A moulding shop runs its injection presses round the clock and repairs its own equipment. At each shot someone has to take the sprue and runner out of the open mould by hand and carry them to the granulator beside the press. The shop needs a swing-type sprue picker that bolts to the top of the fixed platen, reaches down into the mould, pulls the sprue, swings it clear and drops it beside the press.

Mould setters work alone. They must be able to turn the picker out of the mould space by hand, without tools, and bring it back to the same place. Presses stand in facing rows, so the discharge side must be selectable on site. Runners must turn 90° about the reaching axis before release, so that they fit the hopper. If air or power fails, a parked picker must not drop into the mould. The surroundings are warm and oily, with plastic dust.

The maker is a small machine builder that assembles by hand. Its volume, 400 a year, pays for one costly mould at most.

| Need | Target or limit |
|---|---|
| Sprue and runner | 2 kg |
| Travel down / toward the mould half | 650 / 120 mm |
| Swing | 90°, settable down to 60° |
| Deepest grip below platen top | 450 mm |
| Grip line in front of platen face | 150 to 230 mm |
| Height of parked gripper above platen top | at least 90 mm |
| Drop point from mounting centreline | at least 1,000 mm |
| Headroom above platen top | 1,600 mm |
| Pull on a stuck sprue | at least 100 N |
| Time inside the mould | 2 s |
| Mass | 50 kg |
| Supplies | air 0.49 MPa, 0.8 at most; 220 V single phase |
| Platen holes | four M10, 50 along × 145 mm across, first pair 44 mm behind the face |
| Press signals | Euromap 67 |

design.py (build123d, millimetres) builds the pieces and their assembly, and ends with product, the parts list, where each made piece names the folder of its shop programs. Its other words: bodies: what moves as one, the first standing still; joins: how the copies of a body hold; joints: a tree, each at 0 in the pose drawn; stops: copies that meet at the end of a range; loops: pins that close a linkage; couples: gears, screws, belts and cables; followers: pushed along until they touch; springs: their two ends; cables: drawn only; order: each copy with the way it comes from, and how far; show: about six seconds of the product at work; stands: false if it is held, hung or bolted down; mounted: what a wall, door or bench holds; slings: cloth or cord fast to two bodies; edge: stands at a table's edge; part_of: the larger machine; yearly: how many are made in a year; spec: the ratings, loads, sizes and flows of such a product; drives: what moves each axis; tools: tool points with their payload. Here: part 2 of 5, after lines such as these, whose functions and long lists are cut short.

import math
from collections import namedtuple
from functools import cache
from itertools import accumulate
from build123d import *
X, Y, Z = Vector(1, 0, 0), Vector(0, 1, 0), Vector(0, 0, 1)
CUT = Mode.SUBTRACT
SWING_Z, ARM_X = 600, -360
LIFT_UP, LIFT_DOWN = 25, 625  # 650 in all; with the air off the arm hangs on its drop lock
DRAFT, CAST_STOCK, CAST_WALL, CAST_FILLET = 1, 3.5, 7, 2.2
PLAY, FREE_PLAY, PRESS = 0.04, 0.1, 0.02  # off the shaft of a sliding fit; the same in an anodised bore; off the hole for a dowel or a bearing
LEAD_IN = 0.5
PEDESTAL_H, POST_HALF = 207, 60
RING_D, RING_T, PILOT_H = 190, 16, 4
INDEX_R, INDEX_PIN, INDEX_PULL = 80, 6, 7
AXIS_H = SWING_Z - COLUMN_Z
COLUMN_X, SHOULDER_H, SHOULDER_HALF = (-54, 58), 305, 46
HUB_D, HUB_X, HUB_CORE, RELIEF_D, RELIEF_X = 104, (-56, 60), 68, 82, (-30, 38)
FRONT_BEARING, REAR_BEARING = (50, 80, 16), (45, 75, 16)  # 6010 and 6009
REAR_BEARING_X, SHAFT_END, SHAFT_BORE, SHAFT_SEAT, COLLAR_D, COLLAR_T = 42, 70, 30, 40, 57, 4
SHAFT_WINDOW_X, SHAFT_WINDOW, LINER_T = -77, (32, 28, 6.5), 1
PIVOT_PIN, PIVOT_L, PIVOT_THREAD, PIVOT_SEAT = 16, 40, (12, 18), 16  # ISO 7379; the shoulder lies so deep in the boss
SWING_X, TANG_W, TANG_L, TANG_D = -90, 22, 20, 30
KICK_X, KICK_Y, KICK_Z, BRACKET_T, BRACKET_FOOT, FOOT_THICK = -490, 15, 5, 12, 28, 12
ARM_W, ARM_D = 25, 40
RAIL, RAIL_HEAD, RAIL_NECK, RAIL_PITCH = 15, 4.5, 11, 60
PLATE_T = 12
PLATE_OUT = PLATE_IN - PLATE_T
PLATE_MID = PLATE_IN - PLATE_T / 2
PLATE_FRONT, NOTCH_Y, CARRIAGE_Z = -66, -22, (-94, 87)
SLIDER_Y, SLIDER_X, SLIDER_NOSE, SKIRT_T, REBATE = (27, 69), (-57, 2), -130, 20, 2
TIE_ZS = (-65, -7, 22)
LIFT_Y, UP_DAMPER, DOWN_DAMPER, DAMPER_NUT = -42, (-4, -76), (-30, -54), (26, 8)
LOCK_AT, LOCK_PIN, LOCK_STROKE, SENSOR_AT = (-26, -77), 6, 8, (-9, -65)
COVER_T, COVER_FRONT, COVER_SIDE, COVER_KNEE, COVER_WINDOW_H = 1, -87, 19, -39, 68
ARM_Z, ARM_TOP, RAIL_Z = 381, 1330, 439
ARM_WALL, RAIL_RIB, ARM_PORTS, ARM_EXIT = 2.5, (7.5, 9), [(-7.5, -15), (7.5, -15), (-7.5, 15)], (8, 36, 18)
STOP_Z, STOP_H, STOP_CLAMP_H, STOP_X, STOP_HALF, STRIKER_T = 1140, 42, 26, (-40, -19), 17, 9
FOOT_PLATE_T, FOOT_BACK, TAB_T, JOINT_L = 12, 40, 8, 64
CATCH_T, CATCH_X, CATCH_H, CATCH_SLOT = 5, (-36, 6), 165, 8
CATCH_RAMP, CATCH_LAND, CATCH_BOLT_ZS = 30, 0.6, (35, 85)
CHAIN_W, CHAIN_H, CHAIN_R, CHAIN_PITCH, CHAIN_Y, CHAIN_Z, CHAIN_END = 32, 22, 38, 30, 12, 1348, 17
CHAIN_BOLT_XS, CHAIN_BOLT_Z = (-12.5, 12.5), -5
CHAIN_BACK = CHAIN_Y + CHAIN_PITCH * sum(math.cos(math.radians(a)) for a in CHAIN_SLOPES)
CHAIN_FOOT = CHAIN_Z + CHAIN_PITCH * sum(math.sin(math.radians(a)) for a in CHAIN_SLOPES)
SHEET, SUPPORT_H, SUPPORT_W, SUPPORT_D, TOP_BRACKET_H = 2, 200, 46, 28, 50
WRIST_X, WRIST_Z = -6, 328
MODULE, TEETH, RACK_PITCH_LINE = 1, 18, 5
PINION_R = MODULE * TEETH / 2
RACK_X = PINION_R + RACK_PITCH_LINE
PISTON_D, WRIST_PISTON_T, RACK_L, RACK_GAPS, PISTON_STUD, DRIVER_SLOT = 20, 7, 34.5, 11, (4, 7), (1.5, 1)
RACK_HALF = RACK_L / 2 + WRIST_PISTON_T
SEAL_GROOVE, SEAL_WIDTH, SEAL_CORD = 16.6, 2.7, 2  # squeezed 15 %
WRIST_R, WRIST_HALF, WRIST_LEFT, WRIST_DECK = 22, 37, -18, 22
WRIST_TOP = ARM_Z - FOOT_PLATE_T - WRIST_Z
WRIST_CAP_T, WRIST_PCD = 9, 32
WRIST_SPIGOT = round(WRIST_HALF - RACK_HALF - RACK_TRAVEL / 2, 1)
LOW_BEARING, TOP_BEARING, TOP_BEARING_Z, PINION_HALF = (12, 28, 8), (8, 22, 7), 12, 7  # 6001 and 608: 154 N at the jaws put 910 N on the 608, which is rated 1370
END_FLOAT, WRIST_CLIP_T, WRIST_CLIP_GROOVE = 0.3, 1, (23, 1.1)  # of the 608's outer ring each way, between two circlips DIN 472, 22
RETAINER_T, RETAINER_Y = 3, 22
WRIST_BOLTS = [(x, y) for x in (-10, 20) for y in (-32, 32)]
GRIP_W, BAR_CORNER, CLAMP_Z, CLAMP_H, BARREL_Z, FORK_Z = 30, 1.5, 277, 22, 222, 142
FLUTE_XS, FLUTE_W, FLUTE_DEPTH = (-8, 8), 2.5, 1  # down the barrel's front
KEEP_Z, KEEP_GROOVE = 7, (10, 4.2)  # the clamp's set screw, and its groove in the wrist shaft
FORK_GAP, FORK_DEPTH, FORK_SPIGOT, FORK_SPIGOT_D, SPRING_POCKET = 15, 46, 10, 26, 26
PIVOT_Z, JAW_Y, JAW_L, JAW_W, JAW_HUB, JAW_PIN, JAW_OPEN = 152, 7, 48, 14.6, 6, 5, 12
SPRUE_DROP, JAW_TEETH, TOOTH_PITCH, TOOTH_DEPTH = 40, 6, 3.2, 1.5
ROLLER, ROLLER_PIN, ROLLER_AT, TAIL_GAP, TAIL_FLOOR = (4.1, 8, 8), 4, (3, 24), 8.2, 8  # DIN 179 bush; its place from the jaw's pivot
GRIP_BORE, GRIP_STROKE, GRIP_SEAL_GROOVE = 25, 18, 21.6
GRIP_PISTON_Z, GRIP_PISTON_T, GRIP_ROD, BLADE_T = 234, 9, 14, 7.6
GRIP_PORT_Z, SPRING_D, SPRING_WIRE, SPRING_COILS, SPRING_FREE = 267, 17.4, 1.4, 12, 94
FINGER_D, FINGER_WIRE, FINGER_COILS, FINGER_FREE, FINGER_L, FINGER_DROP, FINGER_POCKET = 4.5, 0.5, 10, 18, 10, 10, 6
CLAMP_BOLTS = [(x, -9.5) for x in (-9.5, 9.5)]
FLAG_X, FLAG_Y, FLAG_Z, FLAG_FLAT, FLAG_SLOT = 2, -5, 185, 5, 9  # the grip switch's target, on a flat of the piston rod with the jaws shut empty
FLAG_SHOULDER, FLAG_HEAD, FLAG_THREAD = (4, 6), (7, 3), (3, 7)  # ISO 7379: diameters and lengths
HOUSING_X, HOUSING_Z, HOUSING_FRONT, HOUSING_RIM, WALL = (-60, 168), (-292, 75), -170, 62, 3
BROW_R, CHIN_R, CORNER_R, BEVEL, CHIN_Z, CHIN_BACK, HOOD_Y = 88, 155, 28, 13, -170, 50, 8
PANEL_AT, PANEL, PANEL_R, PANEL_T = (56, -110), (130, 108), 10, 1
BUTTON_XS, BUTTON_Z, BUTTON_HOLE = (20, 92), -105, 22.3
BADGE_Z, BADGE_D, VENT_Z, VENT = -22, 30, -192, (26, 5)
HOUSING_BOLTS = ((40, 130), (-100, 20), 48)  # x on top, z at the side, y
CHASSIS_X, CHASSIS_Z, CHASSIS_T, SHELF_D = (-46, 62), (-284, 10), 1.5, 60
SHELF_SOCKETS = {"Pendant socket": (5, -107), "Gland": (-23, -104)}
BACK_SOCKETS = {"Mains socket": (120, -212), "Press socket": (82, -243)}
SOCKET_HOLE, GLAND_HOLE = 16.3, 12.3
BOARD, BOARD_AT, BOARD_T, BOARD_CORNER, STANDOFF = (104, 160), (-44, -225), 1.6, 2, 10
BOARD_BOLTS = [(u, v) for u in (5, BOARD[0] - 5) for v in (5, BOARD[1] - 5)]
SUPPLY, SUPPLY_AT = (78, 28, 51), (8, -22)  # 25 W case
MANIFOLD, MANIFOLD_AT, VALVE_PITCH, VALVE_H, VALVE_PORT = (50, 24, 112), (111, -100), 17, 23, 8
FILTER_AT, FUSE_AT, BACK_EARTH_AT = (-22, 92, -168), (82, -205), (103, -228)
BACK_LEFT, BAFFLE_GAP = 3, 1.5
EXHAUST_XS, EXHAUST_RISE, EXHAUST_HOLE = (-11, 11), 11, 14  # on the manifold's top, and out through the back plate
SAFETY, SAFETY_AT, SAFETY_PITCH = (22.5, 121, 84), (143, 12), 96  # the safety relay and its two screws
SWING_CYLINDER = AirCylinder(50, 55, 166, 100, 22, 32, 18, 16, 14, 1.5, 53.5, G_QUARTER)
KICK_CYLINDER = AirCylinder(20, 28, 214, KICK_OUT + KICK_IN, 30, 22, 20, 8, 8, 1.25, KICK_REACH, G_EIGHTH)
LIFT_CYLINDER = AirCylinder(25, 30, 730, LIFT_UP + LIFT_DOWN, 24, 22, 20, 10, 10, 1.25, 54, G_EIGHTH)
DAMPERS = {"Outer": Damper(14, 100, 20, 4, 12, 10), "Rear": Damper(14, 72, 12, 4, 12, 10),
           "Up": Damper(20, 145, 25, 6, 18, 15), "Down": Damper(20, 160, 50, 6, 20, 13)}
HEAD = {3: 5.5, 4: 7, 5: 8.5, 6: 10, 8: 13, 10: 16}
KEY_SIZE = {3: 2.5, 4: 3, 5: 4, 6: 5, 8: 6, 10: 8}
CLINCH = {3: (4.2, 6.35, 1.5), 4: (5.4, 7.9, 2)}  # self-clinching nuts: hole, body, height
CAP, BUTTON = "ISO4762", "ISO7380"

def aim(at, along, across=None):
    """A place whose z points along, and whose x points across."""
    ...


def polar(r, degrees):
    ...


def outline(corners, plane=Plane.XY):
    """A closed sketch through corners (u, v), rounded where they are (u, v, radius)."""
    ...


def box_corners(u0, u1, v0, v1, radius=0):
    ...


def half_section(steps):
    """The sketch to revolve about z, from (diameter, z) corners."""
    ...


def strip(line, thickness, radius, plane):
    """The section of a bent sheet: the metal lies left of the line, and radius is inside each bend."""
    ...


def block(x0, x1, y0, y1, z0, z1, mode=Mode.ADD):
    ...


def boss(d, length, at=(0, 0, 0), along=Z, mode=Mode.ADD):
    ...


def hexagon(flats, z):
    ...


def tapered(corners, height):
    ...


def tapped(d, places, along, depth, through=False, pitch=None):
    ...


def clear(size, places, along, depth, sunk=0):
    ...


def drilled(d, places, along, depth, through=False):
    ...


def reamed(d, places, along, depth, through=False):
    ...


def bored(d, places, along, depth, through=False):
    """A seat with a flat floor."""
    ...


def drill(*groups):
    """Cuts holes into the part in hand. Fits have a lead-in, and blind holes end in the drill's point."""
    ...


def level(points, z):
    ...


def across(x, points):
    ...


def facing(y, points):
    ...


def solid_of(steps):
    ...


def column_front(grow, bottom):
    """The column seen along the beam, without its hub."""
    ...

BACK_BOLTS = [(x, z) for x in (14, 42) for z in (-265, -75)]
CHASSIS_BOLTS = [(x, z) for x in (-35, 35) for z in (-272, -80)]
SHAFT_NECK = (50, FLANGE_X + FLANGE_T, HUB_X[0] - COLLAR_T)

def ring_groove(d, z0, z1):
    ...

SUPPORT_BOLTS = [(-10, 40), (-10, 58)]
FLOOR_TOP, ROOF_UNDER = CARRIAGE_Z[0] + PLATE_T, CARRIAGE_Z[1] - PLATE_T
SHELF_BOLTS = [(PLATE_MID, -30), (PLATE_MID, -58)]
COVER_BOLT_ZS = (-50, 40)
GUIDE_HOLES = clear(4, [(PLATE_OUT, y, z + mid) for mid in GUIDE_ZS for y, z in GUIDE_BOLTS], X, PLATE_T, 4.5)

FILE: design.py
SIDE_PLATE_HOLES = (GUIDE_HOLES + tapped(KICK_CYLINDER.thread, [(PLATE_OUT, KICK_Y, KICK_Z)], X, PLATE_T, True)
                    + tapped(6, [(PLATE_MID, SLIDER_Y[0] + REBATE, z) for z in TIE_ZS], -Y, 16)
                    + tapped(6, level(SHELF_BOLTS, FLOOR_TOP), Z, 16.5) + tapped(5, level(SHELF_BOLTS, ROOF_UNDER), -Z, 11.5)
                    + tapped(4, [(PLATE_MID, PLATE_FRONT, z) for z in COVER_BOLT_ZS], Y, 9))


def make_side_plate():
    low, top, back = *CARRIAGE_Z, SLIDER_Y[0] + REBATE
    side = [(back, low), (back, top), (NOTCH_Y + 4, top), (NOTCH_Y + 4, ROOF_UNDER, 3.5), (PLATE_FRONT, ROOF_UNDER), (PLATE_FRONT, FLOOR_TOP), (NOTCH_Y + 4, FLOOR_TOP, 3.5), (NOTCH_Y + 4, low)]
    with BuildPart() as part:
        extrude(outline(side, Plane.YZ.offset(PLATE_OUT)), PLATE_T)
        drill(SIDE_PLATE_HOLES)
    return part.part


def shelf_plan(front, side):
    """Plan of the carriage's floor and roof, which the cover follows."""
    return [(PLATE_OUT, NOTCH_Y), (PLATE_OUT, PLATE_FRONT), (COVER_KNEE, PLATE_FRONT, 8), (COVER_KNEE + PLATE_FRONT - front, front, 3), (side, front, 3), (side, NOTCH_Y, 3)]


FLOOR_BOLT_HOLES = clear(6, level(SHELF_BOLTS, 0), Z, PLATE_T, 6.5)
FLOOR_HOLES = (FLOOR_BOLT_HOLES + drilled(LIFT_CYLINDER.nose + 0.5, [(0, LIFT_Y, 0)], Z, PLATE_T, True)
               + tapped(DAMPERS["Up"].d, [(*UP_DAMPER, 0)], Z, PLATE_T, True, 1.5))


def make_floor():
    with BuildPart() as part:
        extrude(outline(shelf_plan(COVER_FRONT - 3, COVER_SIDE + 4)), PLATE_T)
        drill(FLOOR_HOLES)
    return part.part


ROOF_BOLT_HOLES = clear(5, level(SHELF_BOLTS, PLATE_T), -Z, PLATE_T, 5.5)
ROOF_HOLES = (ROOF_BOLT_HOLES + tapped(DAMPERS["Down"].d, [(*DOWN_DAMPER, PLATE_T)], -Z, PLATE_T, True, 1.5)
              + bored(LIFT_CYLINDER.outside + 0.4, [(0, LIFT_Y, PLATE_T)], -Z, PLATE_T, True) + tapped(4, [(COVER_SIDE, UP_DAMPER[1], PLATE_T / 2)], -X, 9))


def make_roof():
    """Holds the downstroke absorber and steadies the lift cylinder."""
    plan = shelf_plan(COVER_FRONT + 0.5, COVER_SIDE)
    plan[2] = (COVER_KNEE + 2, PLATE_FRONT, 8)
    plan[3] = (plan[3][0] + 2, *plan[3][1:])
    with BuildPart() as part:
        extrude(outline(plan), PLATE_T)
        drill(ROOF_HOLES)
    return part.part


COVER_H = CARRIAGE_Z[1] - FLOOR_TOP - 0.5
COVER_HOLES = (clear(4, [(PLATE_MID, PLATE_FRONT - COVER_T, z - CARRIAGE_Z[1]) for z in COVER_BOLT_ZS], Y, COVER_T)
               + clear(4, [(COVER_SIDE + COVER_T, UP_DAMPER[1], -PLATE_T / 2)], -X, COVER_T))


def make_cover():
    knee = COVER_KNEE + PLATE_FRONT - COVER_FRONT
    line = [(COVER_SIDE, -60), (COVER_SIDE, COVER_FRONT), (knee, COVER_FRONT), (COVER_KNEE, PLATE_FRONT), (PLATE_OUT, PLATE_FRONT)]
    with BuildPart() as part:
        extrude(strip(line, COVER_T, COVER_T, Plane.XY), -COVER_H)
        extrude(outline(box_corners(knee + 5, COVER_SIDE - 6, -COVER_H - 5, COVER_WINDOW_H - COVER_H, 2), Plane.XZ.offset(-COVER_FRONT)), 3, both=True, mode=CUT)
        drill(COVER_HOLES)
    return part.part


SUPPORT_Y = CHAIN_BACK + CHAIN_H / 2
SUPPORT_BUSH = (3.5, 130)  # the hoses' way up to the chain
SUPPORT_FOOT_HOLES = clear(5, level(SUPPORT_BOLTS, SHEET), -Z, SHEET)
SUPPORT_CHAIN_HOLES = clear(3, [(x, SUPPORT_Y + SHEET, CHAIN_FOOT + CHAIN_BOLT_Z - SWING_Z - CARRIAGE_Z[1]) for x in CHAIN_BOLT_XS], -Y, SHEET)


def make_chain_support():
    half, back = SUPPORT_W / 2, SUPPORT_Y + SHEET
    web = half - 2 * SHEET
    with BuildPart() as part:
        extrude(strip([(SLIDER_Y[0] + 3, 0), (back, 0), (back, SUPPORT_H)], SHEET, SHEET, Plane.YZ), web, both=True)
        extrude(strip([(half, back - SUPPORT_D), (half, back), (-half, back), (-half, back - SUPPORT_D)], SHEET, SHEET, Plane.XY.offset(10)), SUPPORT_H - 10)
        extrude(outline(box_corners(-half - 4, half + 4, SLIDER_Y[0] + 3, back - 9, 4)), SHEET)
        boss(ARM_EXIT[2], SHEET, (*SUPPORT_BUSH, 0), Z, CUT)
        drill(SUPPORT_FOOT_HOLES, SUPPORT_CHAIN_HOLES)
    return part.part


# ---------------------------------------------------------------- Arm

def arm_section():
    with BuildSketch() as room:
        Rectangle(ARM_W - 2 * ARM_WALL, ARM_D - 2 * ARM_WALL)
        with Locations(*ARM_PORTS):
            Rectangle(9, 9, mode=CUT)
        with Locations((-ARM_W / 2, 0)):
            Rectangle(2 * RAIL_RIB[0], RAIL_RIB[1], mode=CUT)
        fillet(room.vertices(), 1.5)
    with BuildSketch() as section:
        RectangleRounded(ARM_W, ARM_D, 1.5)
        add(room.sketch, mode=CUT)
        with Locations(*ARM_PORTS[:2]):  # the third corner is solid, for the lock catch's screws
            Circle(2.1, mode=CUT)
    return section.sketch


ARM_L, RAIL_L = ARM_TOP - ARM_Z, ARM_TOP - RAIL_Z
RAIL_BOLTS = [RAIL_L % RAIL_PITCH / 2 + k * RAIL_PITCH for k in range(RAIL_L // RAIL_PITCH + 1)]
CATCH_BOLTS = [(ARM_PORTS[2][0], z) for z in CATCH_BOLT_ZS]
ARM_HOLES = (tapped(5, level(ARM_PORTS[:2], 0), Z, 16, True) + tapped(5, level(ARM_PORTS[2:], 0), Z, 16) + tapped(5, level(ARM_PORTS[:2], ARM_L), -Z, 13, True)
             + tapped(4, [(-ARM_W / 2, 0, RAIL_Z - ARM_Z + z) for z in RAIL_BOLTS], X, RAIL_RIB[0], True)
             + tapped(5, facing(ARM_D / 2, CATCH_BOLTS), -Y, 9.5, True) + drilled(ARM_EXIT[2], [(ARM_W / 2, *ARM_EXIT[:2])], -X, ARM_WALL + 1, True))


def make_arm():
    with BuildPart() as part:
        extrude(arm_section(), ARM_L)
        drill(ARM_HOLES)
    return part.part


RAIL_TOP = -ARM_W / 2 - RAIL
TOP_BRACKET_Y = CHAIN_Y - CHAIN_H / 2
TOP_FOOT_HOLES = clear(5, level(ARM_PORTS[:2], SHEET), -Z, SHEET)
TOP_CHAIN_HOLES = clear(3, [(x, TOP_BRACKET_Y - SHEET, CHAIN_Z + CHAIN_BOLT_Z - ARM_TOP) for x in CHAIN_BOLT_XS], Y, SHEET)


def make_chain_bracket():
    """Its ear lies over the rail's end, and keeps the depth stop on the rail."""
    with BuildPart() as part:
        extrude(strip([(-ARM_D / 2, 0), (TOP_BRACKET_Y, 0), (TOP_BRACKET_Y, TOP_BRACKET_H)], SHEET, SHEET, Plane.YZ), CHAIN_W / 2 + 2, both=True)
        fillet(part.edges().filter_by(Axis.Y).group_by(Axis.Z)[-1], 4)
        extrude(outline([(0, -ARM_D / 2), (0, -5), (RAIL_TOP, -5, 2), (RAIL_TOP, -ARM_D / 2, 2)]), SHEET, dir=Z)
        drill(TOP_FOOT_HOLES, TOP_CHAIN_HOLES)
    return part.part


STOP_SLOT = (RAIL_TOP - 0.2, RAIL_TOP + RAIL_HEAD + 0.2, -RAIL / 2, RAIL / 2 + 0.4)
STOP_HOLES = tapped(5, [(RAIL_TOP + RAIL_HEAD / 2, STOP_HALF, z) for z in (6, STOP_CLAMP_H - 6)], -Y, STOP_HALF - STOP_SLOT[3], True)


def make_depth_stop():
    """Clamped on the rail; its finger strikes the downstroke absorber, and is cranked up so that the clamp is wholly on the rail at the full stroke."""
    under, tip, neck, knee, chin = STOP_H - STRIKER_T, DOWN_DAMPER[1] - 11, -25, -37, 12
    side = [(STOP_HALF, 0, 2), (STOP_HALF, STOP_CLAMP_H, 2), (neck, STOP_CLAMP_H, 4.5), (neck, STOP_H, 2), (tip, STOP_H, 2), (tip, under),
            (knee, under, 4.5), (knee, chin, 6), (-STOP_HALF, chin, 4.5), (-STOP_HALF, 0, 2)]
    with BuildPart() as part:
        extrude(outline(side, Plane.YZ.offset(STOP_X[0])), STOP_X[1] - STOP_X[0])
        block(*STOP_SLOT, 0, STOP_H, CUT)
        block(STOP_SLOT[1], 0, -RAIL_NECK / 2 - 0.3, RAIL_NECK / 2 + 0.5, 0, STOP_H, CUT)
        drill(STOP_HOLES)
    return part.part


TAB_BOLT, REGULATOR_X = (10, -54), -55
REGULATOR_BOLTS = [(REGULATOR_X, y) for y in (4, 20)]
FOOT_ARM_HOLES = clear(5, level(ARM_PORTS, -FOOT_PLATE_T), Z, FOOT_PLATE_T, 5.5)
FOOT_WRIST_HOLES = clear(5, [(WRIST_X + x, y, 0) for x, y in WRIST_BOLTS], -Z, FOOT_PLATE_T, 5.5)
FOOT_REGULATOR_HOLES = clear(4, level(REGULATOR_BOLTS, 0), -Z, FOOT_PLATE_T, 5)
FOOT_PLATE_HOLES = (FOOT_ARM_HOLES + FOOT_WRIST_HOLES + FOOT_REGULATOR_HOLES + tapped(8, [(0, LIFT_Y, 0)], -Z, FOOT_PLATE_T, True)
                    + tapped(5, level([TAB_BOLT], 0), -Z, FOOT_PLATE_T, True))


def make_foot_plate():
    plan = [(22, -61, 4), (22, FOOT_BACK, 4), (CATCH_X[0], FOOT_BACK, 4), (CATCH_X[0], 28, 7), (REGULATOR_X - 11, 28, 4), (REGULATOR_X - 11, -4, 4), (-24, -4, 8), (-24, -61, 4)]
    with BuildPart() as part:
        extrude(outline(plan), -FOOT_PLATE_T)
        drill(FOOT_PLATE_HOLES)
    return part.part


TAB_BOLT_HOLES = clear(5, [(*TAB_BOLT, TAB_T)], -Z, TAB_T)
TAB_HOLES = TAB_BOLT_HOLES + clear(8, [(0, LIFT_Y, TAB_T)], -Z, TAB_T)


def make_striker_tab():
    """Its rear corners leave the wrist's screws free."""
    front, knee, back = UP_DAMPER[1] - 12, LIFT_Y - 4, LIFT_Y + 11
    with BuildPart() as part:
        extrude(outline([(-16, front, 4), (20, front, 4), (20, knee, 4), (5, back, 4), (-5, back, 4), (-16, LIFT_Y, 4)]), TAB_T)
        drill(TAB_HOLES)
    return part.part


CATCH_HOLES = clear(5, facing(CATCH_T, CATCH_BOLTS), -Y, CATCH_T)
RAMP_L = (CATCH_T - CATCH_LAND) / math.tan(math.radians(CATCH_RAMP))


def catch_blank():
    pin_z = SWING_Z + LOCK_AT[1] - ARM_Z
    slot_top, slot_bottom = pin_z + LOCK_PIN / 2, pin_z - LOCK_PIN / 2 - LIFT_UP - 2
    with BuildPart() as part:
        with BuildSketch(Plane.XZ):
            add(outline(box_corners(*CATCH_X, 0.5, CATCH_H)))
            with Locations((LOCK_AT[0], (slot_top + slot_bottom) / 2)):
                SlotOverall(slot_top - slot_bottom, CATCH_SLOT, rotation=90, mode=CUT)
        extrude(amount=-CATCH_T)
        drill(CATCH_HOLES)
    return part.part


def make_catch():
    """Lies flat on the arm's back. Its ramp pushes the drop lock's pin aside, which then springs into the slot; the arm-up switch senses its face."""
    with BuildPart() as part:
        add(catch_blank())
        extrude(outline([(CATCH_LAND, CATCH_H), (CATCH_T, CATCH_H), (CATCH_T, CATCH_H - RAMP_L)], Plane.YZ), 50, both=True, mode=CUT)
    return part.part


# ---------------------------------------------------------------- Wrist

WRIST_CAP_BOLTS = [polar(WRIST_PCD / 2, 45 + 90 * k) for k in range(4)]
RETAINER_BOLTS = [(0, -RETAINER_Y), (0, RETAINER_Y)]
WRIST_CLIP_PLACES = [(Vector(0, 0, TOP_BEARING_Z - END_FLOAT), -Z), (Vector(0, 0, TOP_BEARING_Z + TOP_BEARING[2] + END_FLOAT), Z)]
WRIST_CHANNEL = (WRIST_LEFT, 30, -22, 22, WRIST_DECK, WRIST_TOP)
ACCESSORY_HOLE = tapped(4, [(6, -WRIST_HALF, 31)], Y, 7.5)  # for the hose clip of a suction tool
WRIST_BODY_HOLES = (
    bored(PISTON_D, [(RACK_X, -WRIST_HALF, 0)], Y, 2 * WRIST_HALF, True)
    + bored(LOW_BEARING[1], [(0, 0, -WRIST_R)], Z, LOW_BEARING[2]) + bored(TOP_BEARING[1], [(0, 0, -WRIST_R)], Z, WRIST_R + WRIST_DECK, True)
    + [h for way in (Y, -Y) for h in tapped(4, [(RACK_X + x, -way.Y * WRIST_HALF, z) for x, z in WRIST_CAP_BOLTS], way, 9)]
    + tapped(4, level(RETAINER_BOLTS, -WRIST_R), Z, 8.5) + tapped(5, level(WRIST_BOLTS, WRIST_TOP), -Z, 11) + ACCESSORY_HOLE)


def make_wrist_body():
    """One bore holds the pinion and the top bearing, which goes in from above and floats; the lower bearing takes the payload."""
    right = RACK_X + WRIST_R
    side = [(WRIST_LEFT, -WRIST_R, 5), (right, -WRIST_R, WRIST_R - 0.5), (right, 10, 12), (26, WRIST_DECK, 9), (26, WRIST_TOP), (WRIST_LEFT, WRIST_TOP)]
    with BuildPart() as part:
        extrude(outline(side, Plane.XZ), WRIST_HALF, both=True)
        block(*WRIST_CHANNEL, CUT)
        drill(WRIST_BODY_HOLES, bored(PISTON_D, [(RACK_X, WRIST_HALF, 0)], -Y, 1), bored(TOP_BEARING[1], [(0, 0, WRIST_DECK)], -Z, 1))
        for at, way in WRIST_CLIP_PLACES:
            boss(*WRIST_CLIP_GROOVE, at, way, CUT)
    return part.part


WRIST_CAP = [(PISTON_D - FREE_PLAY - 1, -WRIST_SPIGOT), (PISTON_D - FREE_PLAY, LEAD_IN - WRIST_SPIGOT), (PISTON_D - FREE_PLAY, 0), (2 * WRIST_R - 1, 0),
             (2 * WRIST_R - 1, WRIST_CAP_T - 1), (2 * WRIST_R - 3, WRIST_CAP_T)]
WRIST_CAP_GROOVE = (SEAL_GROOVE, -1.2 - SEAL_WIDTH, -1.2)
WRIST_PORT = WRIST_R - 1.5
WRIST_CAP_BOLT_HOLES = clear(4, level(WRIST_CAP_BOLTS, WRIST_CAP_T), -Z, WRIST_CAP_T, 4.5)
WRIST_CAP_HOLES = (WRIST_CAP_BOLT_HOLES + drilled(4, [(0, 0, -WRIST_SPIGOT)], Z, WRIST_SPIGOT + 6.3)
                   + tapped(5, [(WRIST_PORT, 0, WRIST_CAP_T / 2)], -X, 6) + drilled(2.5, [(WRIST_PORT, 0, WRIST_CAP_T / 2)], -X, WRIST_PORT - 0.8))


def make_wrist_cap():
    with BuildPart() as part:
        revolve(solid_of(WRIST_CAP), Axis.Z)
        revolve(half_section(ring_groove(*WRIST_CAP_GROOVE)), Axis.Z, mode=CUT)
        block(WRIST_PORT, 30, -10, 10, 0, WRIST_CAP_T, CUT)  # seat of the M5 speed controller
        drill(WRIST_CAP_HOLES)
    return part.part


BACKLASH, FLANK = 0.08, math.tan(math.radians(20))
RACK_END = [(PISTON_D - FREE_PLAY, RACK_L / 2 - LEAD_IN), (PISTON_D - FREE_PLAY - 1, RACK_L / 2)]
RACK = [(d, -z) for d, z in RACK_END[::-1]] + RACK_END
RACK_HOLES = [h for way in (Z, -Z) for h in tapped(PISTON_STUD[0], [-way * RACK_L / 2], way, PISTON_STUD[1] + 1.5)]
RACK_TIP, RACK_ROOT = RACK_PITCH_LINE + MODULE, RACK_PITCH_LINE - 1.25 * MODULE


def make_rack():
    """Its round back slides in the wrist's bore, between two pistons."""
    gap = lambda x: math.pi * MODULE / 4 + BACKLASH / 2 + (x - RACK_PITCH_LINE) * FLANK
    with BuildPart() as part:
        revolve(solid_of(RACK), Axis.Z)
        block(RACK_TIP, 20, -20, 20, -RACK_HALF, RACK_HALF, CUT)
        with BuildSketch(Plane.XZ):
            with GridLocations(0, math.pi * MODULE, 1, RACK_GAPS):
                Polygon((RACK_ROOT, -gap(RACK_ROOT)), (RACK_TIP, -gap(RACK_TIP)), (RACK_TIP, gap(RACK_TIP)), (RACK_ROOT, gap(RACK_ROOT)), align=None)
        extrude(amount=20, both=True, mode=CUT)
        drill(RACK_HOLES)
    return part.part


WRIST_PISTON = [(PISTON_STUD[0] - 1, -PISTON_STUD[1]), (PISTON_STUD[0], LEAD_IN - PISTON_STUD[1]), (PISTON_STUD[0], 0), (PISTON_D - FREE_PLAY - 1, 0),
                (PISTON_D - FREE_PLAY, LEAD_IN), (PISTON_D - FREE_PLAY, WRIST_PISTON_T - LEAD_IN), (PISTON_D - FREE_PLAY - 1, WRIST_PISTON_T)]
WRIST_PISTON_GROOVE = (SEAL_GROOVE, (WRIST_PISTON_T - SEAL_WIDTH) / 2, (WRIST_PISTON_T + SEAL_WIDTH) / 2)
STUD_RELIEF = (3, -1.6, 0)
PISTON_SLOT = (-PISTON_D / 2, PISTON_D / 2, -DRIVER_SLOT[0] / 2, DRIVER_SLOT[0] / 2, WRIST_PISTON_T - DRIVER_SLOT[1], WRIST_PISTON_T)


def make_wrist_piston():
    """Each is screwed into the rack from its own end of the bore, so that no seal crosses the pinion's pocket."""
    with BuildPart() as part:
        revolve(solid_of(WRIST_PISTON), Axis.Z)
        for groove in (WRIST_PISTON_GROOVE, STUD_RELIEF):
            revolve(half_section(ring_groove(*groove)), Axis.Z, mode=CUT)
        block(*PISTON_SLOT, CUT)
    return part.part


PINION_END = CLAMP_Z - WRIST_Z  # the gripper's barrel stops on it
PINION_GROOVE = (KEEP_GROOVE[0], PINION_END + KEEP_Z - KEEP_GROOVE[1] / 2, PINION_END + KEEP_Z + KEEP_GROOVE[1] / 2)
LOW_SEAT, TOP_SEAT = LOW_BEARING[0] + 0.01, TOP_BEARING[0] + 0.005
PINION = [(LOW_SEAT - 1, PINION_END), (LOW_SEAT, PINION_END + LEAD_IN), (LOW_SEAT, LOW_BEARING[2] - WRIST_R), (15, LOW_BEARING[2] - WRIST_R),
          (15, -PINION_HALF), (2 * (PINION_R + MODULE), -PINION_HALF), (2 * (PINION_R + MODULE), PINION_HALF), (10, PINION_HALF), (10, TOP_BEARING_Z),
          (TOP_SEAT, TOP_BEARING_Z), (TOP_SEAT, TOP_BEARING_Z + TOP_BEARING[2] - LEAD_IN), (TOP_SEAT - 1, TOP_BEARING_Z + TOP_BEARING[2])]


def tooth_gap():
    """One gap between involute teeth, about the x axis."""
    base, root = PINION_R * math.cos(math.radians(20)), PINION_R - 1.25 * MODULE
    involute = lambda r: math.sqrt(max(r * r / base ** 2 - 1, 0)) - math.acos(min(base / r, 1))
    half = lambda r: math.degrees(math.pi / TEETH / 2 + BACKLASH / 2 / PINION_R + involute(r) - involute(PINION_R))
    radii = [base + (PINION_R + 1.2 * MODULE - base) * k / 5 for k in range(6)]
    with BuildSketch() as gap:
        with BuildLine():
            flanks = [Spline(*[polar(r, side * half(r)) for r in radii]) for side in (-1, 1)]
            Polyline(flanks[0] @ 0, polar(root, -half(root)), polar(root, half(root)), flanks[1] @ 0)
            Line(flanks[0] @ 1, flanks[1] @ 1)
        make_face()
    return gap.sketch


def make_pinion_shaft():
    with BuildPart() as part:
        revolve(solid_of(PINION), Axis.Z)
        revolve(half_section(ring_groove(*PINION_GROOVE)), Axis.Z, mode=CUT)
        with BuildSketch():
            with PolarLocations(0, TEETH, start_angle=180 / TEETH):
                add(tooth_gap())
        extrude(amount=PINION_HALF, both=True, mode=CUT)
    return part.part


RETAINER_HOLES = clear(4, level(RETAINER_BOLTS, -RETAINER_T), Z, RETAINER_T)


def make_retainer():
    """Holds the wrist's lower bearing, and with it the payload."""
    with BuildPart() as part:
        with BuildSketch():
            RectangleRounded(34, 2 * RETAINER_Y + 14, 10)
            Circle(12, mode=CUT)
        extrude(amount=-RETAINER_T)
        drill(RETAINER_HOLES)
    return part.part


# ---------------------------------------------------------------- Gripper

HALF = GRIP_W / 2
CLAMP_SLIT, CLAMP_SCREW_AT = 1.5, (10, CLAMP_H - 8)
CLAMP_BARREL_HOLES = clear(4, level(CLAMP_BOLTS, CLAMP_H), -Z, CLAMP_H, 5)
CLAMP_PINCH_HOLES = clear(4, across(-HALF, [CLAMP_SCREW_AT]), X, HALF, 4)
KEEP_HOLE = tapped(4, [(0, -HALF, KEEP_Z)], Y, HALF - KEEP_GROOVE[0] / 2, True)
CLAMP_HOLES = (CLAMP_BARREL_HOLES + CLAMP_PINCH_HOLES + KEEP_HOLE + reamed(LOW_BEARING[0] + 0.02, [(0, 0, CLAMP_H)], -Z, CLAMP_H, True)
               + tapped(4, across(0, [CLAMP_SCREW_AT]), X, HALF, True))


def make_gripper_clamp():
    """Slit clamp on the wrist shaft: it sets the jaws' direction. A set screw in the shaft's groove keeps it from dropping off."""
    with BuildPart() as part:
        extrude(outline(box_corners(-HALF, HALF, -HALF, HALF, BAR_CORNER)), CLAMP_H)
        drill(CLAMP_HOLES)
        block(-CLAMP_SLIT / 2, CLAMP_SLIT / 2, 0, HALF, 0, CLAMP_H, CUT)
    return part.part


BARREL_H = CLAMP_Z - BARREL_Z
BARREL_FORK_HOLES = [h for way in (X, -X) for h in clear(4, [(-way.X * HALF, 0, FORK_SPIGOT / 2)], way, HALF - FORK_SPIGOT_D / 2 + 0.5)]
BARREL_HOLES = (bored(FORK_SPIGOT_D, [(0, 0, 0)], Z, FORK_SPIGOT + 0.5) + BARREL_FORK_HOLES
                + bored(GRIP_BORE, [(0, 0, FORK_SPIGOT + 0.5)], Z, GRIP_PISTON_Z + GRIP_PISTON_T + GRIP_STROKE - BARREL_Z - FORK_SPIGOT - 0.5)
                + drilled(6, [(0, 0, 0)], Z, GRIP_PORT_Z + 3 - BARREL_Z) + tapped(5, [(HALF, 0, GRIP_PORT_Z - BARREL_Z)], -X, HALF - 2, True)
                + tapped(4, level(CLAMP_BOLTS, BARREL_H), -Z, 9.1))
FLUTES = [(x - FLUTE_W / 2, x + FLUTE_W / 2, -HALF, FLUTE_DEPTH - HALF, 0, BARREL_H) for x in FLUTE_XS]


def make_gripper_barrel():
    """Its mouth is wider than the piston's seal, which so passes the screws' holes untouched."""
    with BuildPart() as part:
        extrude(outline(box_corners(-HALF, HALF, -HALF, HALF, BAR_CORNER)), BARREL_H)
        for flute in FLUTES:
            block(*flute, CUT)
        drill(BARREL_HOLES)
    return part.part


FORK_H, POCKET_D = BARREL_Z - FORK_Z, SPRING_D + 0.6
GRIP_SWITCH_BOLTS = [(11, 18), (11, 43)]
FORK_HOLES = (bored(GRIP_ROD, [(0, 0, FORK_H + FORK_SPIGOT)], -Z, FORK_H + FORK_SPIGOT - FORK_DEPTH + 7, True)
              + bored(POCKET_D, [(0, 0, FORK_H + FORK_SPIGOT)], -Z, SPRING_POCKET)
              + reamed(JAW_PIN - PRESS, [(HALF, y, PIVOT_Z - FORK_Z) for y in (-JAW_Y, JAW_Y)], -X, GRIP_W, True)
              + drilled(2, [(0, HALF, FORK_H - 12)], -Y, HALF - POCKET_D / 2 + 0.5, True)  # vents the spring's room
              + [h for way in (X, -X) for h in tapped(4, [(-way.X * FORK_SPIGOT_D / 2, 0, FORK_H + FORK_SPIGOT / 2)], way, 4.5, True)]
              + tapped(3, facing(-HALF, GRIP_SWITCH_BOLTS), Y, 7))
FLAG_WAY = (FLAG_X - FLAG_SLOT / 2, FLAG_X + FLAG_SLOT / 2, FORK_DEPTH - FLAG_SLOT, FLAG_Z - FORK_Z + GRIP_STROKE + FLAG_SLOT / 2)  # x and z


def make_gripper_fork():
    with BuildPart() as part:
        extrude(outline(box_corners(-HALF, HALF, -HALF, HALF, BAR_CORNER)), FORK_H)
        boss(FORK_SPIGOT_D - FREE_PLAY, FORK_SPIGOT, (0, 0, FORK_H))
        chamfer(part.edges().sort_by(Axis.Z)[-1], LEAD_IN)
        extrude(outline(box_corners(-FORK_GAP / 2, FORK_GAP / 2, -10, FORK_DEPTH, 6.5), Plane.XZ), HALF, both=True, mode=CUT)
        extrude(outline(box_corners(*FLAG_WAY, 3.5), Plane.XZ.offset(HALF)), -HALF, mode=CUT)  # the flag's slot
        drill(FORK_HOLES)
    return part.part


# The back jaw's roller as the piston sees it, with the jaws shut and open; the wedge's flank touches it in both places
ROLLER_SHUT = Vector(JAW_Y, PIVOT_Z - GRIP_PISTON_Z) + Vector(ROLLER_AT)

ROLLER_OPEN = Vector(JAW_Y, PIVOT_Z - GRIP_PISTON_Z - GRIP_STROKE) + Vector(ROLLER_AT).rotate(Axis.Z, JAW_OPEN)
FLANK_WAY = (ROLLER_SHUT - ROLLER_OPEN).normalized()
WEDGE_TIP = ROLLER_OPEN + Z.cross(FLANK_WAY) * ROLLER[1] / 2 - FLANK_WAY * 1.5
WEDGE_TOP = WEDGE_TIP + FLANK_WAY * (GRIP_ROD / 2 - WEDGE_TIP.X) / FLANK_WAY.X
BLADE_TOP = ROLLER_SHUT.Y + ROLLER[1] / 2 + 3
GRIP_PISTON = [(GRIP_ROD - FREE_PLAY - 1, WEDGE_TIP.Y), (GRIP_ROD - FREE_PLAY, WEDGE_TIP.Y + LEAD_IN), (GRIP_ROD - FREE_PLAY, 0), (GRIP_BORE - FREE_PLAY, 0),
               (GRIP_BORE - FREE_PLAY, GRIP_PISTON_T - LEAD_IN), (GRIP_BORE - FREE_PLAY - 1, GRIP_PISTON_T)]
GRIP_GROOVE = (GRIP_SEAL_GROOVE, (GRIP_PISTON_T - SEAL_WIDTH) / 2, (GRIP_PISTON_T + SEAL_WIDTH) / 2)
FLAG_SEAT = (-GRIP_ROD / 2, GRIP_ROD / 2, -GRIP_ROD / 2, FLAG_Y, FLAG_Z - GRIP_PISTON_Z - FLAG_FLAT / 2, FLAG_Z - GRIP_PISTON_Z + FLAG_FLAT / 2)
FLAG_HOLE = tapped(FLAG_THREAD[0], [(FLAG_X, FLAG_Y, FLAG_Z - GRIP_PISTON_Z)], Y, FLAG_THREAD[1] + 1)


def make_gripper_piston():
    """Its hardened wedge, 16 degrees a side, spreads the jaws' rollers: 240 N less spring and seal give 140 N on each jaw."""
    with BuildPart() as part:
        revolve(solid_of(GRIP_PISTON), Axis.Z)
        revolve(half_section(ring_groove(*GRIP_GROOVE)), Axis.Z, mode=CUT)
        for side in (-1, 1):
            block(side * BLADE_T / 2, side * GRIP_ROD, -GRIP_ROD, GRIP_ROD, WEDGE_TIP.Y, BLADE_TOP, CUT)
            flank = [(side * WEDGE_TIP.X, WEDGE_TIP.Y), (side * WEDGE_TOP.X, WEDGE_TIP.Y), (side * WEDGE_TOP.X, WEDGE_TOP.Y)]
            extrude(outline(flank, Plane.YZ), GRIP_ROD, both=True, mode=CUT)
        block(*FLAG_SEAT, CUT)
        drill(FLAG_HOLE)
    return part.part


JAW_HOLES = reamed(JAW_PIN + 0.03, [(-JAW_W / 2, 0, 0)], X, JAW_W, True) + reamed(ROLLER_PIN - PRESS, [(-JAW_W / 2, *ROLLER_AT)], X, JAW_W, True)
TOOTH_ZS = [TOOTH_PITCH * (k - 1) - SPRUE_DROP for k in range(JAW_TEETH)]
TOOTH_XS = [TOOTH_PITCH * (k - 1.5) for k in range(4)]
JAW_FACE_TOP, SPRING_SEAT = -24, FINGER_L / 2 - JAW_Y


def jaw_blank():
    """About its pivot. Its forked tail carries a roller, and keeps the wedge from turning."""
    face = -JAW_Y
    finger = [(face, -JAW_L), (face + 5, -JAW_L, 1.5), (JAW_HUB, -30, 10), (JAW_HUB, 0), (-JAW_HUB, 0), (face + 2, JAW_FACE_TOP + 4, 6.5), (face, JAW_FACE_TOP)]
    with BuildPart() as part:
        with BuildSketch(Plane.YZ):
            Circle(JAW_HUB)
            with Locations(ROLLER_AT):
                Circle(ROLLER[1] / 2)
            make_hull()
            add(outline(finger))
        extrude(amount=JAW_W / 2, both=True)
        extrude(outline(box_corners(-TAIL_GAP / 2, TAIL_GAP / 2, TAIL_FLOOR, 40, 3.2), Plane.XZ), JAW_W, both=True, mode=CUT)
        boss(FINGER_POCKET, JAW_Y, (0, SPRING_SEAT, -FINGER_DROP), -Y, CUT)
        drill(JAW_HOLES)
    return part.part


def make_jaw():
    """Crossed vee grooves leave pyramid teeth, which bite against both the kick and the lift."""
    with BuildPart() as part:
        add(jaw_blank())
        with BuildSketch(Plane.YZ):
            with Locations(*[(-JAW_Y, z) for z in TOOTH_ZS]):
                RegularPolygon(TOOTH_DEPTH, 4)
        extrude(amount=JAW_W, both=True, mode=CUT)
        with BuildSketch(Plane.XY.offset(JAW_FACE_TOP + 4)):
            with Locations(*[(x, -JAW_Y) for x in TOOTH_XS]):
                RegularPolygon(TOOTH_DEPTH, 4)
        extrude(amount=-JAW_L, mode=CUT)
    return part.part


SPRING_L = GRIP_PISTON_Z - (BARREL_Z + FORK_SPIGOT - SPRING_POCKET)


def make_jaw_spring():
    """Draws the wedge back."""
    with BuildPart() as part:
        revolve(half_section(box_steps(SPRING_D - 2 * SPRING_WIRE, SPRING_D, 0, SPRING_L)), Axis.Z)
    return part.part


def make_finger_spring():
    """Parts the jaws, and keeps their rollers on the wedge."""
    with BuildPart() as part:
        revolve(half_section(box_steps(FINGER_D - 2 * FINGER_WIRE, FINGER_D, 0, FINGER_L)), Axis.Z)
    return part.part


def box_steps(inner, outer, z0, z1):
    return [(inner, z0), (outer, z0), (outer, z1), (inner, z1)]


# ---------------------------------------------------------------- Housing

LEAN = math.tan(math.radians(DRAFT))


@cache
def housing_body(inset):
    """The housing's outer form, or with inset the room inside it."""
    (left, right), (low, top), front = HOUSING_X, HOUSING_Z, HOUSING_FRONT + inset
    back = HOUSING_RIM + 10
    grow = 10 * LEAN - inset
    rim = [(left - grow, low - grow, CORNER_R - inset), (right + grow, low - grow, CHIN_R - inset), (right + grow, top + 30), (left - grow, top + 30)]
    drop = CHIN_Z - low
    chin_r = (drop ** 2 + CHIN_BACK ** 2) / (2 * CHIN_BACK)
    with BuildPart() as part:
        with BuildSketch(Plane.YZ) as side:
            with BuildLine():
                brow = FilletPolyline((back + 5, top + grow + 5 * LEAN), (front, top + grow - (back - front) * LEAN), (front, CHIN_Z), radius=BROW_R - inset)
                chin = CenterArc((HOUSING_FRONT + chin_r, CHIN_Z), chin_r - inset, 180, 60)
                Polyline(chin @ 1, (back + 5, (chin @ 1).Y), (back + 5, top + grow + 5 * LEAN))
            make_face()
        extrude(amount=300, both=True)
        add(Plane.XZ.offset(-back) * tapered(rim, back - HOUSING_FRONT + 5), mode=Mode.INTERSECT)
        skin = part.faces().filter_by(lambda f: abs(f.normal_at().X) < 1e-4 and f.bounding_box().size.X > 150 and f.normal_at().Y < 0.5)
        inner = [e for a in skin for b in skin if a is not b for e in a.edges() if e in b.edges()]
        chamfer([e for f in skin for e in f.edges() if e not in inner and e.center().Y < back - 1], BEVEL - inset * 0.6)
    return part.part


def housing_notches():
    """What the housing leaves open for the column, the hub and the sockets."""
    with BuildPart() as part:
        with BuildSketch(Plane.YZ.offset(-80)):
            with Locations((0, -AXIS_H)):
                add(outline(column_front(2, 0)))
            Circle(HUB_D / 2 + 2)
            Polygon((0, -AXIS_H), (100, -AXIS_H), (100, HUB_D / 2 + 4), (0, HUB_D / 2 + 2), align=None)
        extrude(amount=80 + COLUMN_X[0] + 10)
        extrude(outline([(-80, 100), (-80, -POST_HALF - 2), (-38, -POST_HALF - 2), (-37, -121, 4), (19, -121, 4), (20, -POST_HALF - 2), (COLUMN_X[1] + 2, -POST_HALF - 2), (COLUMN_X[1] + 5, 100)],
                        Plane.XY.offset(HOUSING_Z[0] - 5)), 35)
        extrude(outline([(-80, HOOD_Y), (HOUSING_X[0] + BEVEL + 3, HOOD_Y), (8, HOUSING_RIM + 8), (8, 100), (-80, 100)], Plane.XY.offset(30)), 70)
    return part.part


def housing_recesses():
    """The panel's bed and the ring above it."""
    face = Plane.XZ.offset(-HOUSING_FRONT)
    with BuildPart() as part:
        with BuildSketch(face):
            with Locations(PANEL_AT):
                RectangleRounded(PANEL[0] + 0.6, PANEL[1] + 0.6, PANEL_R + 0.3)
            with Locations((PANEL_AT[0], BADGE_Z)):
                Circle(BADGE_D / 2)
                Circle(BADGE_D / 2 - 3, mode=CUT)
        extrude(amount=PANEL_T, both=True)
    return part.part


def housing_windows():
    """The buttons' holes and the buzzer's slot."""
    with BuildPart() as part:
        with BuildSketch(Plane.XZ.offset(1 - HOUSING_FRONT)):
            with Locations(*[(x, BUTTON_Z) for x in BUTTON_XS]):
                Circle(BUTTON_HOLE / 2)
            with Locations((PANEL_AT[0], VENT_Z)):
                SlotOverall(*VENT)
        extrude(amount=-9)
    return part.part


WALL_LEAN = (HOUSING_RIM - HOUSING_BOLTS[2]) * LEAN
TOP_WAY, SIDE_WAY = Vector(0, LEAN, -1).normalized(), Vector(-1, LEAN, 0).normalized()
HOUSING_HOLES = (clear(4, [(x, HOUSING_BOLTS[2], HOUSING_Z[1] - WALL_LEAN) for x in HOUSING_BOLTS[0]], TOP_WAY, WALL + 0.1)
                 + clear(4, [(HOUSING_X[1] - WALL_LEAN, HOUSING_BOLTS[2], z) for z in HOUSING_BOLTS[1]], SIDE_WAY, WALL + 0.1))


@cache
def housing_as_moulded():
    with BuildPart() as part:
        add(housing_body(0))
        add(housing_body(WALL), mode=CUT)
        with BuildSketch(Plane.XZ.offset(-HOUSING_FRONT - PANEL_T)):  # the wall steps in with the panel's bed
            with Locations(PANEL_AT):
                RectangleRounded(PANEL[0] + WALL, PANEL[1] + WALL, PANEL_R + WALL / 2)
        extrude(amount=-WALL)
        add([housing_notches(), housing_recesses(), housing_windows()], mode=CUT)
        block(-100, 200, HOUSING_RIM, 100, -320, 100, CUT)
    return part.part


def make_housing():
    with BuildPart() as part:
        add(housing_as_moulded())
        drill(HOUSING_HOLES)
    return part.part


def make_panel():
    with BuildPart() as part:
        with BuildSketch():
            RectangleRounded(*PANEL, PANEL_R)
            with Locations(*[(x - PANEL_AT[0], BUTTON_Z - PANEL_AT[1]) for x in BUTTON_XS]):
                Circle(BUTTON_HOLE / 2, mode=CUT)
        extrude(amount=PANEL_T)
    return part.part


MANIFOLD_BOLTS = [(x, z) for x in (-19, 19) for z in (-46, 46)]
AIR_INLET = (MANIFOLD_AT[0], FILTER_AT[2])
BACK_BOLT_HOLES = clear(5, facing(SHEET, BACK_BOLTS), -Y, SHEET)
SAFETY_BOLTS = [(0, side * SAFETY_PITCH / 2) for side in (-1, 1)]
EXHAUST_HOLES = drilled(EXHAUST_HOLE, [(MANIFOLD_AT[0] + x, 0, MANIFOLD_AT[1] + MANIFOLD[2] / 2 + EXHAUST_RISE) for x in EXHAUST_XS], Y, SHEET, True)
PLATE_NUT_HOLES = (drilled(CLINCH[4][0], [(at[0] + x, 0, at[1] + z) for at, bolts in ((MANIFOLD_AT, MANIFOLD_BOLTS), (SAFETY_AT, SAFETY_BOLTS)) for x, z in bolts], Y, SHEET, True)
                   + [h for g in HOUSING_HOLES for h in drilled(CLINCH[4][0], [g.at + g.along * WALL - Y * POST_HALF], g.along, SHEET, True)])
BACK_EARTH_HOLE = drilled(4, facing(0, [BACK_EARTH_AT]), Y, SHEET, True)
BACK_PLATE_HOLES = (BACK_BOLT_HOLES + PLATE_NUT_HOLES + BACK_EARTH_HOLE + EXHAUST_HOLES + drilled(12.5, facing(0, [FUSE_AT]), Y, SHEET, True)
                    + drilled(SOCKET_HOLE, facing(0, BACK_SOCKETS.values()), Y, SHEET, True))


def baffle(top):
    """The back plate's flange and its return, which follow the column's head and shut the gap under the hood."""
    front, end, hub = HOOD_Y - 1 - POST_HALF, HOUSING_X[0] + WALL + 3, HUB_D / 2 + BAFFLE_GAP
    line = [(BACK_LEFT + 20, SHEET), (BACK_LEFT, SHEET), (BACK_LEFT, front), (end, front)]
    with BuildPart() as part:
        extrude(strip(line, SHEET, SHEET, Plane.XY.offset(top)), -top - 30)
        with BuildSketch(Plane.YZ):
            with Locations((-POST_HALF, 0)):
                Circle(hub)
                Rectangle(2 * HOOD_Y + 8, 2 * hub)
            with Locations((-POST_HALF, -AXIS_H)):
                add(outline(column_front(BAFFLE_GAP, 0)))
        extrude(amount=POST_HALF, both=True, mode=CUT)
        extrude(outline([(end, top), (end, top - 8), (end + 8, top)], Plane.XZ), POST_HALF, mode=CUT)
    return part.part


def make_back_plate():
    """Closes the housing, carries the valves, the safety relay and the sockets for mains and press, and takes the housing's screws in four tabs."""
    right, top, tab = HOUSING_X[1] - WALL, HOUSING_Z[1] - WALL, 26
    edge = 2 * SHEET + 0.1
    with BuildPart() as part:
        low, left = HOUSING_Z[0] + WALL + edge, BACK_LEFT + edge
        extrude(outline([(left, low, 4), (right - edge, low, CHIN_R - WALL - edge), (right - edge, top - edge, BEVEL + 6), (left, top - edge)], Plane.XZ), -SHEET)
        add(baffle(top - edge))
        for x in HOUSING_BOLTS[0]:
            extrude(strip([(SHEET, top - 20), (SHEET, top), (SHEET - 22, top - 22 * LEAN)], SHEET, SHEET, Plane.YZ.offset(x)), tab / 2, both=True)
        for z in HOUSING_BOLTS[1]:
            extrude(strip([(right - 22 * LEAN, SHEET - 22), (right, SHEET), (right - 20, SHEET)], SHEET, SHEET, Plane.XY.offset(z)), tab / 2, both=True)
        boss(18, SHEET, (AIR_INLET[0], 0, AIR_INLET[1]), Y, CUT)
        drill(BACK_PLATE_HOLES)
    return part.part


SUPPLY_BOLTS = [(-43, 0), (43, 0)]
STANDOFF_PLACES = [(BOARD_AT[0] + u, BOARD_AT[1] + v) for u, v in BOARD_BOLTS]
CLINCH_PLACES = [(SUPPLY_AT[0] + x, SUPPLY_AT[1] + z) for x, z in SUPPLY_BOLTS]
EARTH_AT = (-8, -246)
CHASSIS_BOLT_HOLES = clear(5, facing(-CHASSIS_T, CHASSIS_BOLTS), Y, CHASSIS_T)
CLINCH_HOLES = drilled(CLINCH[3][0], facing(0, STANDOFF_PLACES + CLINCH_PLACES), -Y, CHASSIS_T, True) + drilled(4, facing(0, [EARTH_AT]), -Y, CHASSIS_T, True)
CHASSIS_HOLES = CHASSIS_BOLT_HOLES + CLINCH_HOLES


def make_chassis():
    """Carries supply and board, with the pendant's socket and a gland in its shelf."""
    low, top = CHASSIS_Z
    with BuildPart() as part:
        extrude(outline(box_corners(*CHASSIS_X, low + 2 * CHASSIS_T, top, 6), Plane.XZ), CHASSIS_T)
        extrude(strip([(-SHELF_D, low), (0, low), (0, low + 20)], CHASSIS_T, CHASSIS_T, Plane.YZ.offset(-36)), 54)
        fillet(part.edges().filter_by(Axis.Z).group_by(Axis.Y)[0], 3)
        for name, (x, y) in SHELF_SOCKETS.items():
            boss(GLAND_HOLE if name == "Gland" else SOCKET_HOLE, CHASSIS_T, (x, y + POST_HALF, low), Z, CUT)
        drill(CHASSIS_HOLES)
    return part.part


def make_board():
    with BuildPart() as part:
        with BuildSketch():
            RectangleRounded(*BOARD, BOARD_CORNER, align=Align.MIN)
            with Locations(*BOARD_BOLTS):
                Circle(1.6, mode=CUT)
        extrude(amount=BOARD_T)
    return part.part


# ---------------------------------------------------------------- Bought parts

def turned(steps, bore=0):
    """A plain round part from (diameter, z) corners."""
    with BuildPart() as part:
        revolve(half_section([(bore, steps[0][1]), *steps, (bore, steps[-1][1])]), Axis.Z)
    return part.part


@cache
def make_screw(standard, d, length):
    shank = [(0.8 * d, -length), (d, 0.1 * d - length), (d, 0)]
    high = d if standard == CAP else 0.55 * d
    head = [(HEAD[d], 0), (HEAD[d], 0.9 * d), (HEAD[d] - 0.2 * d, d)] if standard == CAP else [(1.9 * d, 0), (1.9 * d, 0.08 * d), (1.5 * d, 0.35 * d), (0.85 * d, high)]
    with BuildPart() as part:
        add(turned(shank + head))
        extrude(hexagon(KEY_SIZE[d] * (1 if standard == CAP else 0.75), high), -0.55 * high, mode=CUT)
    return part.part


@cache
def make_nut(d, flats, height):
    with BuildPart() as part:
        extrude(hexagon(flats, 0), height)
        add(turned([(flats, 0), (1.2 * flats, 0.06 * flats), (1.2 * flats, height - 0.06 * flats), (flats, height)], d), mode=Mode.INTERSECT)
    return part.part


@cache
def make_ring(bore, outside, height):
    return turned([(outside, 0), (outside, height)], bore)


@cache
def make_dowel(d, length):
    return turned([(0.8 * d, 0), (d, 0.1 * d), (d, length - 0.1 * d), (0.8 * d, length)])


def race(size):
    return size[0] + 0.32 * (size[1] - size[0])


def make_inner_ring(size):
    bore, high = size[0], size[2]
    with BuildPart() as part:
        revolve(half_section([(bore + 0.8, 0), (race(size), 0), (race(size), high), (bore + 0.8, high), (bore, high - 0.4), (bore, 0.4)]), Axis.Z)
    return part.part


def make_outer_ring(size):
    outside, high = size[1:]
    return turned([(outside - 0.8, 0), (outside, 0.4), (outside, high - 0.4), (outside - 0.8, high)], race(size) + 0.6)


SEAL_BORE, GRIP_SEAL_BORE = 16.5, 21.5


@cache
def make_seal(bore):
    with BuildPart() as part:
        Torus((bore + SEAL_CORD) / 2, SEAL_CORD / 2)
    return part.part


def make_set_screw(d, length):
    with BuildPart() as part:
        add(turned([(0.88 * d, -length), (d, 0.06 * d - length), (d, 0)]))
        extrude(hexagon(d / 2, 0), -0.6 * d, mode=CUT)
    return part.part


def make_lock_screw():
    with BuildPart() as part:
        add(turned([(24, -16), (24, 0), (16, 0), (16, 48.5), (13, 50)]))
        extrude(hexagon(17, -16), -14)
        drill(LOCK_SCREW_HOLE)
    return part.part


LOCK_SCREW_HOLE = tapped(5, [(0, 0, -30)], Z, 10)


def make_lock_handle():
    with BuildPart() as part:
        add(turned([(26, -34), (30, -31), (30, -16)], 5.5))
        extrude(outline([(10, -18), (50, -22), (125, -32, 4), (125, -42, 4), (50, -35), (10, -32)], Plane.YZ), 7, both=True)
        extrude(hexagon(17.1, -16), -14, mode=CUT)
    return part.part


def pull_ring(z):
    """A wire ring that hangs from a plunger's tail at z."""
    with Locations(aim((0, 0, z - 12), Y)):
        Torus(14, 1.3)


def make_index_body():
    with BuildPart() as part:
        add(turned([(12, -20), (12, 14)]))
        extrude(hexagon(14, 0), -14)
        add(turned([(INDEX_PIN + 0.1, -20), (INDEX_PIN + 0.1, -8), (9, -8), (9, INDEX_PULL - 5), (INDEX_PIN + 0.1, INDEX_PULL - 5), (INDEX_PIN + 0.1, 14)]), mode=CUT)
    return part.part


def make_index_pin():
    with BuildPart() as part:
        add(turned([(INDEX_PIN, -28), (INDEX_PIN, INDEX_PULL - 8), (8.9, INDEX_PULL - 8), (8.9, INDEX_PULL - 5), (INDEX_PIN, INDEX_PULL - 5), (INDEX_PIN, RING_T + 5), (INDEX_PIN - 2, RING_T + 6)]))
        pull_ring(-27)
    return part.part


def make_shaft_nut():
    with BuildPart() as part:
        add(turned([(54, 0), (65, 3), (65, 10)], REAR_BEARING[0]))
        with PolarLocations(32.5, 4):
            Box(5, 6, 30, mode=CUT)
    return part.part


def make_pivot_screw():
    (d, length), shoulder = PIVOT_THREAD, PIVOT_PIN - PRESS
    with BuildPart() as part:
        add(turned([(d - 2, -length), (d, 1 - length), (d, 0), (shoulder, 0), (shoulder, PIVOT_L), (24, PIVOT_L), (24, PIVOT_L + 10), (22, PIVOT_L + 11)]))
        extrude(hexagon(8, PIVOT_L + 11), -6, mode=CUT)
    return part.part


def make_flag():
    """A shoulder screw, whose steel head the grip switch senses."""
    (d, length), (shoulder, long), (head, high) = FLAG_THREAD, FLAG_SHOULDER, FLAG_HEAD
    with BuildPart() as part:
        add(turned([(0.8 * d, -length), (d, 0.1 * d - length), (d, 0), (shoulder, 0), (shoulder, long), (head, long), (head, long + high)]))
        extrude(hexagon(2, long + high), -2, mode=CUT)
    return part.part


def make_eye_bolt():
    with BuildPart() as part:
        add(turned([(6.5, -13), (8, -12), (8, 0), (20, 0), (20, 3), (12, 8)]))
        with Locations(aim((0, 0, 22), X)):
            Torus(14, 4)
    return part.part


def make_grommet(hole, wall):
    return turned([(hole + 4, -2), (hole + 4, 0), (hole, 0), (hole, wall), (hole + 3, wall), (hole + 3, wall + 2)], hole - 4)


def make_window_liner():
    """An edging with a lip inside and outside the shaft, in the shaft's frame."""
    length, width, corner = SHAFT_WINDOW
    inside, outside = SHAFT_BORE, SHAFT_NECK[0]
    with BuildPart() as part:
        with BuildSketch(Plane.YZ):
            RectangleRounded(width + LINER_T, length + LINER_T, corner + LINER_T / 2)
            RectangleRounded(width - 2 * LINER_T, length - 2 * LINER_T, corner - LINER_T, mode=CUT)
        extrude(amount=outside)
        add(Pos(0, 0, -length) * make_ring(inside - LINER_T, outside + 2 * LINER_T, 2 * length), mode=Mode.INTERSECT)
        with BuildSketch(Plane.YZ):
            RectangleRounded(width, length, corner)
        window = extrude(amount=outside, mode=Mode.PRIVATE)
        add(Pos(0, 0, -length) * make_ring(inside, outside, 2 * length) - window, mode=CUT)
    return part.part


def make_hose_bush():
    d = ARM_EXIT[2]
    return turned([(d + 3, -1.5), (d + 3, 0), (d, 0), (d, ARM_WALL)], d - 3)


def cap_length(c):
    return (c.length - c.stroke - c.piston) / 2


def ports(c, angle=0):
    """The ports in a cylinder's rear and front cap."""
    way = Vector(*polar(1, angle))
    return tapped(c.port[0], [way * (c.outside / 2 - 1.5) + Z * z for z in (cap_length(c) / 2 - c.length, -cap_length(c) / 2)], -way, 5.5, True, c.port[1])


def make_barrel(c, angle=0):
    """A round air cylinder, from its front shoulder."""
    cap, tube = cap_length(c), c.outside - 1
    with BuildPart() as part:
        add(turned([(c.outside - 2, -c.length), (c.outside, 1 - c.length), (c.outside, cap - c.length), (tube, cap - c.length), (tube, -cap), (c.outside, -cap),
                    (c.outside, 0), (c.nose, 0), (c.nose, c.nose_l - 1), (c.nose - 2, c.nose_l)]))
        add(turned([(c.bore, cap - c.length), (c.bore, -cap), (c.rod + 0.1, -cap), (c.rod + 0.1, c.nose_l)]), mode=CUT)
        for port, inward in zip(ports(c, angle), (Z, -Z)):
            boss(18, 5, port.at, -port.along, CUT)
            boss(2, cap / 2 + 1, port.at + port.along * 5.3, inward, CUT)
        drill(ports(c, angle))
    return part.part


SWING_PORTS = -72


def make_swing_barrel():
    c = SWING_CYLINDER
    with BuildPart() as part:
        add(make_barrel(c, SWING_PORTS))
        boss(20, c.outside / 2 + 11 - c.bore / 2, (0, c.bore / 2, cap_length(c) - c.length - 2), Y)  # the end lock's spring housing
        with BuildSketch(Plane.YZ):
            with Locations((0, -c.length - TANG_L)):
                Circle(TANG_D / 2)
                Rectangle(TANG_D, TANG_L, align=(Align.CENTER, Align.MIN))
                Circle((PIVOT_PIN + PLAY) / 2, mode=CUT)
        extrude(amount=TANG_W / 2, both=True)
    return part.part


def rod_thread(c):
    return min(2.4 * c.thread, c.reach - c.nose_l - 1)


def make_piston_rod(c):
    """Piston and rod, drawn right back."""
    rear = cap_length(c) - c.length
    neck = [(c.rod, c.reach - rod_thread(c)), (c.thread, c.reach - rod_thread(c))] * (c.rod > c.thread)
    return turned([(c.bore - 0.1, rear), (c.bore - 0.1, rear + c.piston), (c.rod, rear + c.piston), *neck, (c.thread, c.reach - 1), (c.thread - 2, c.reach)])
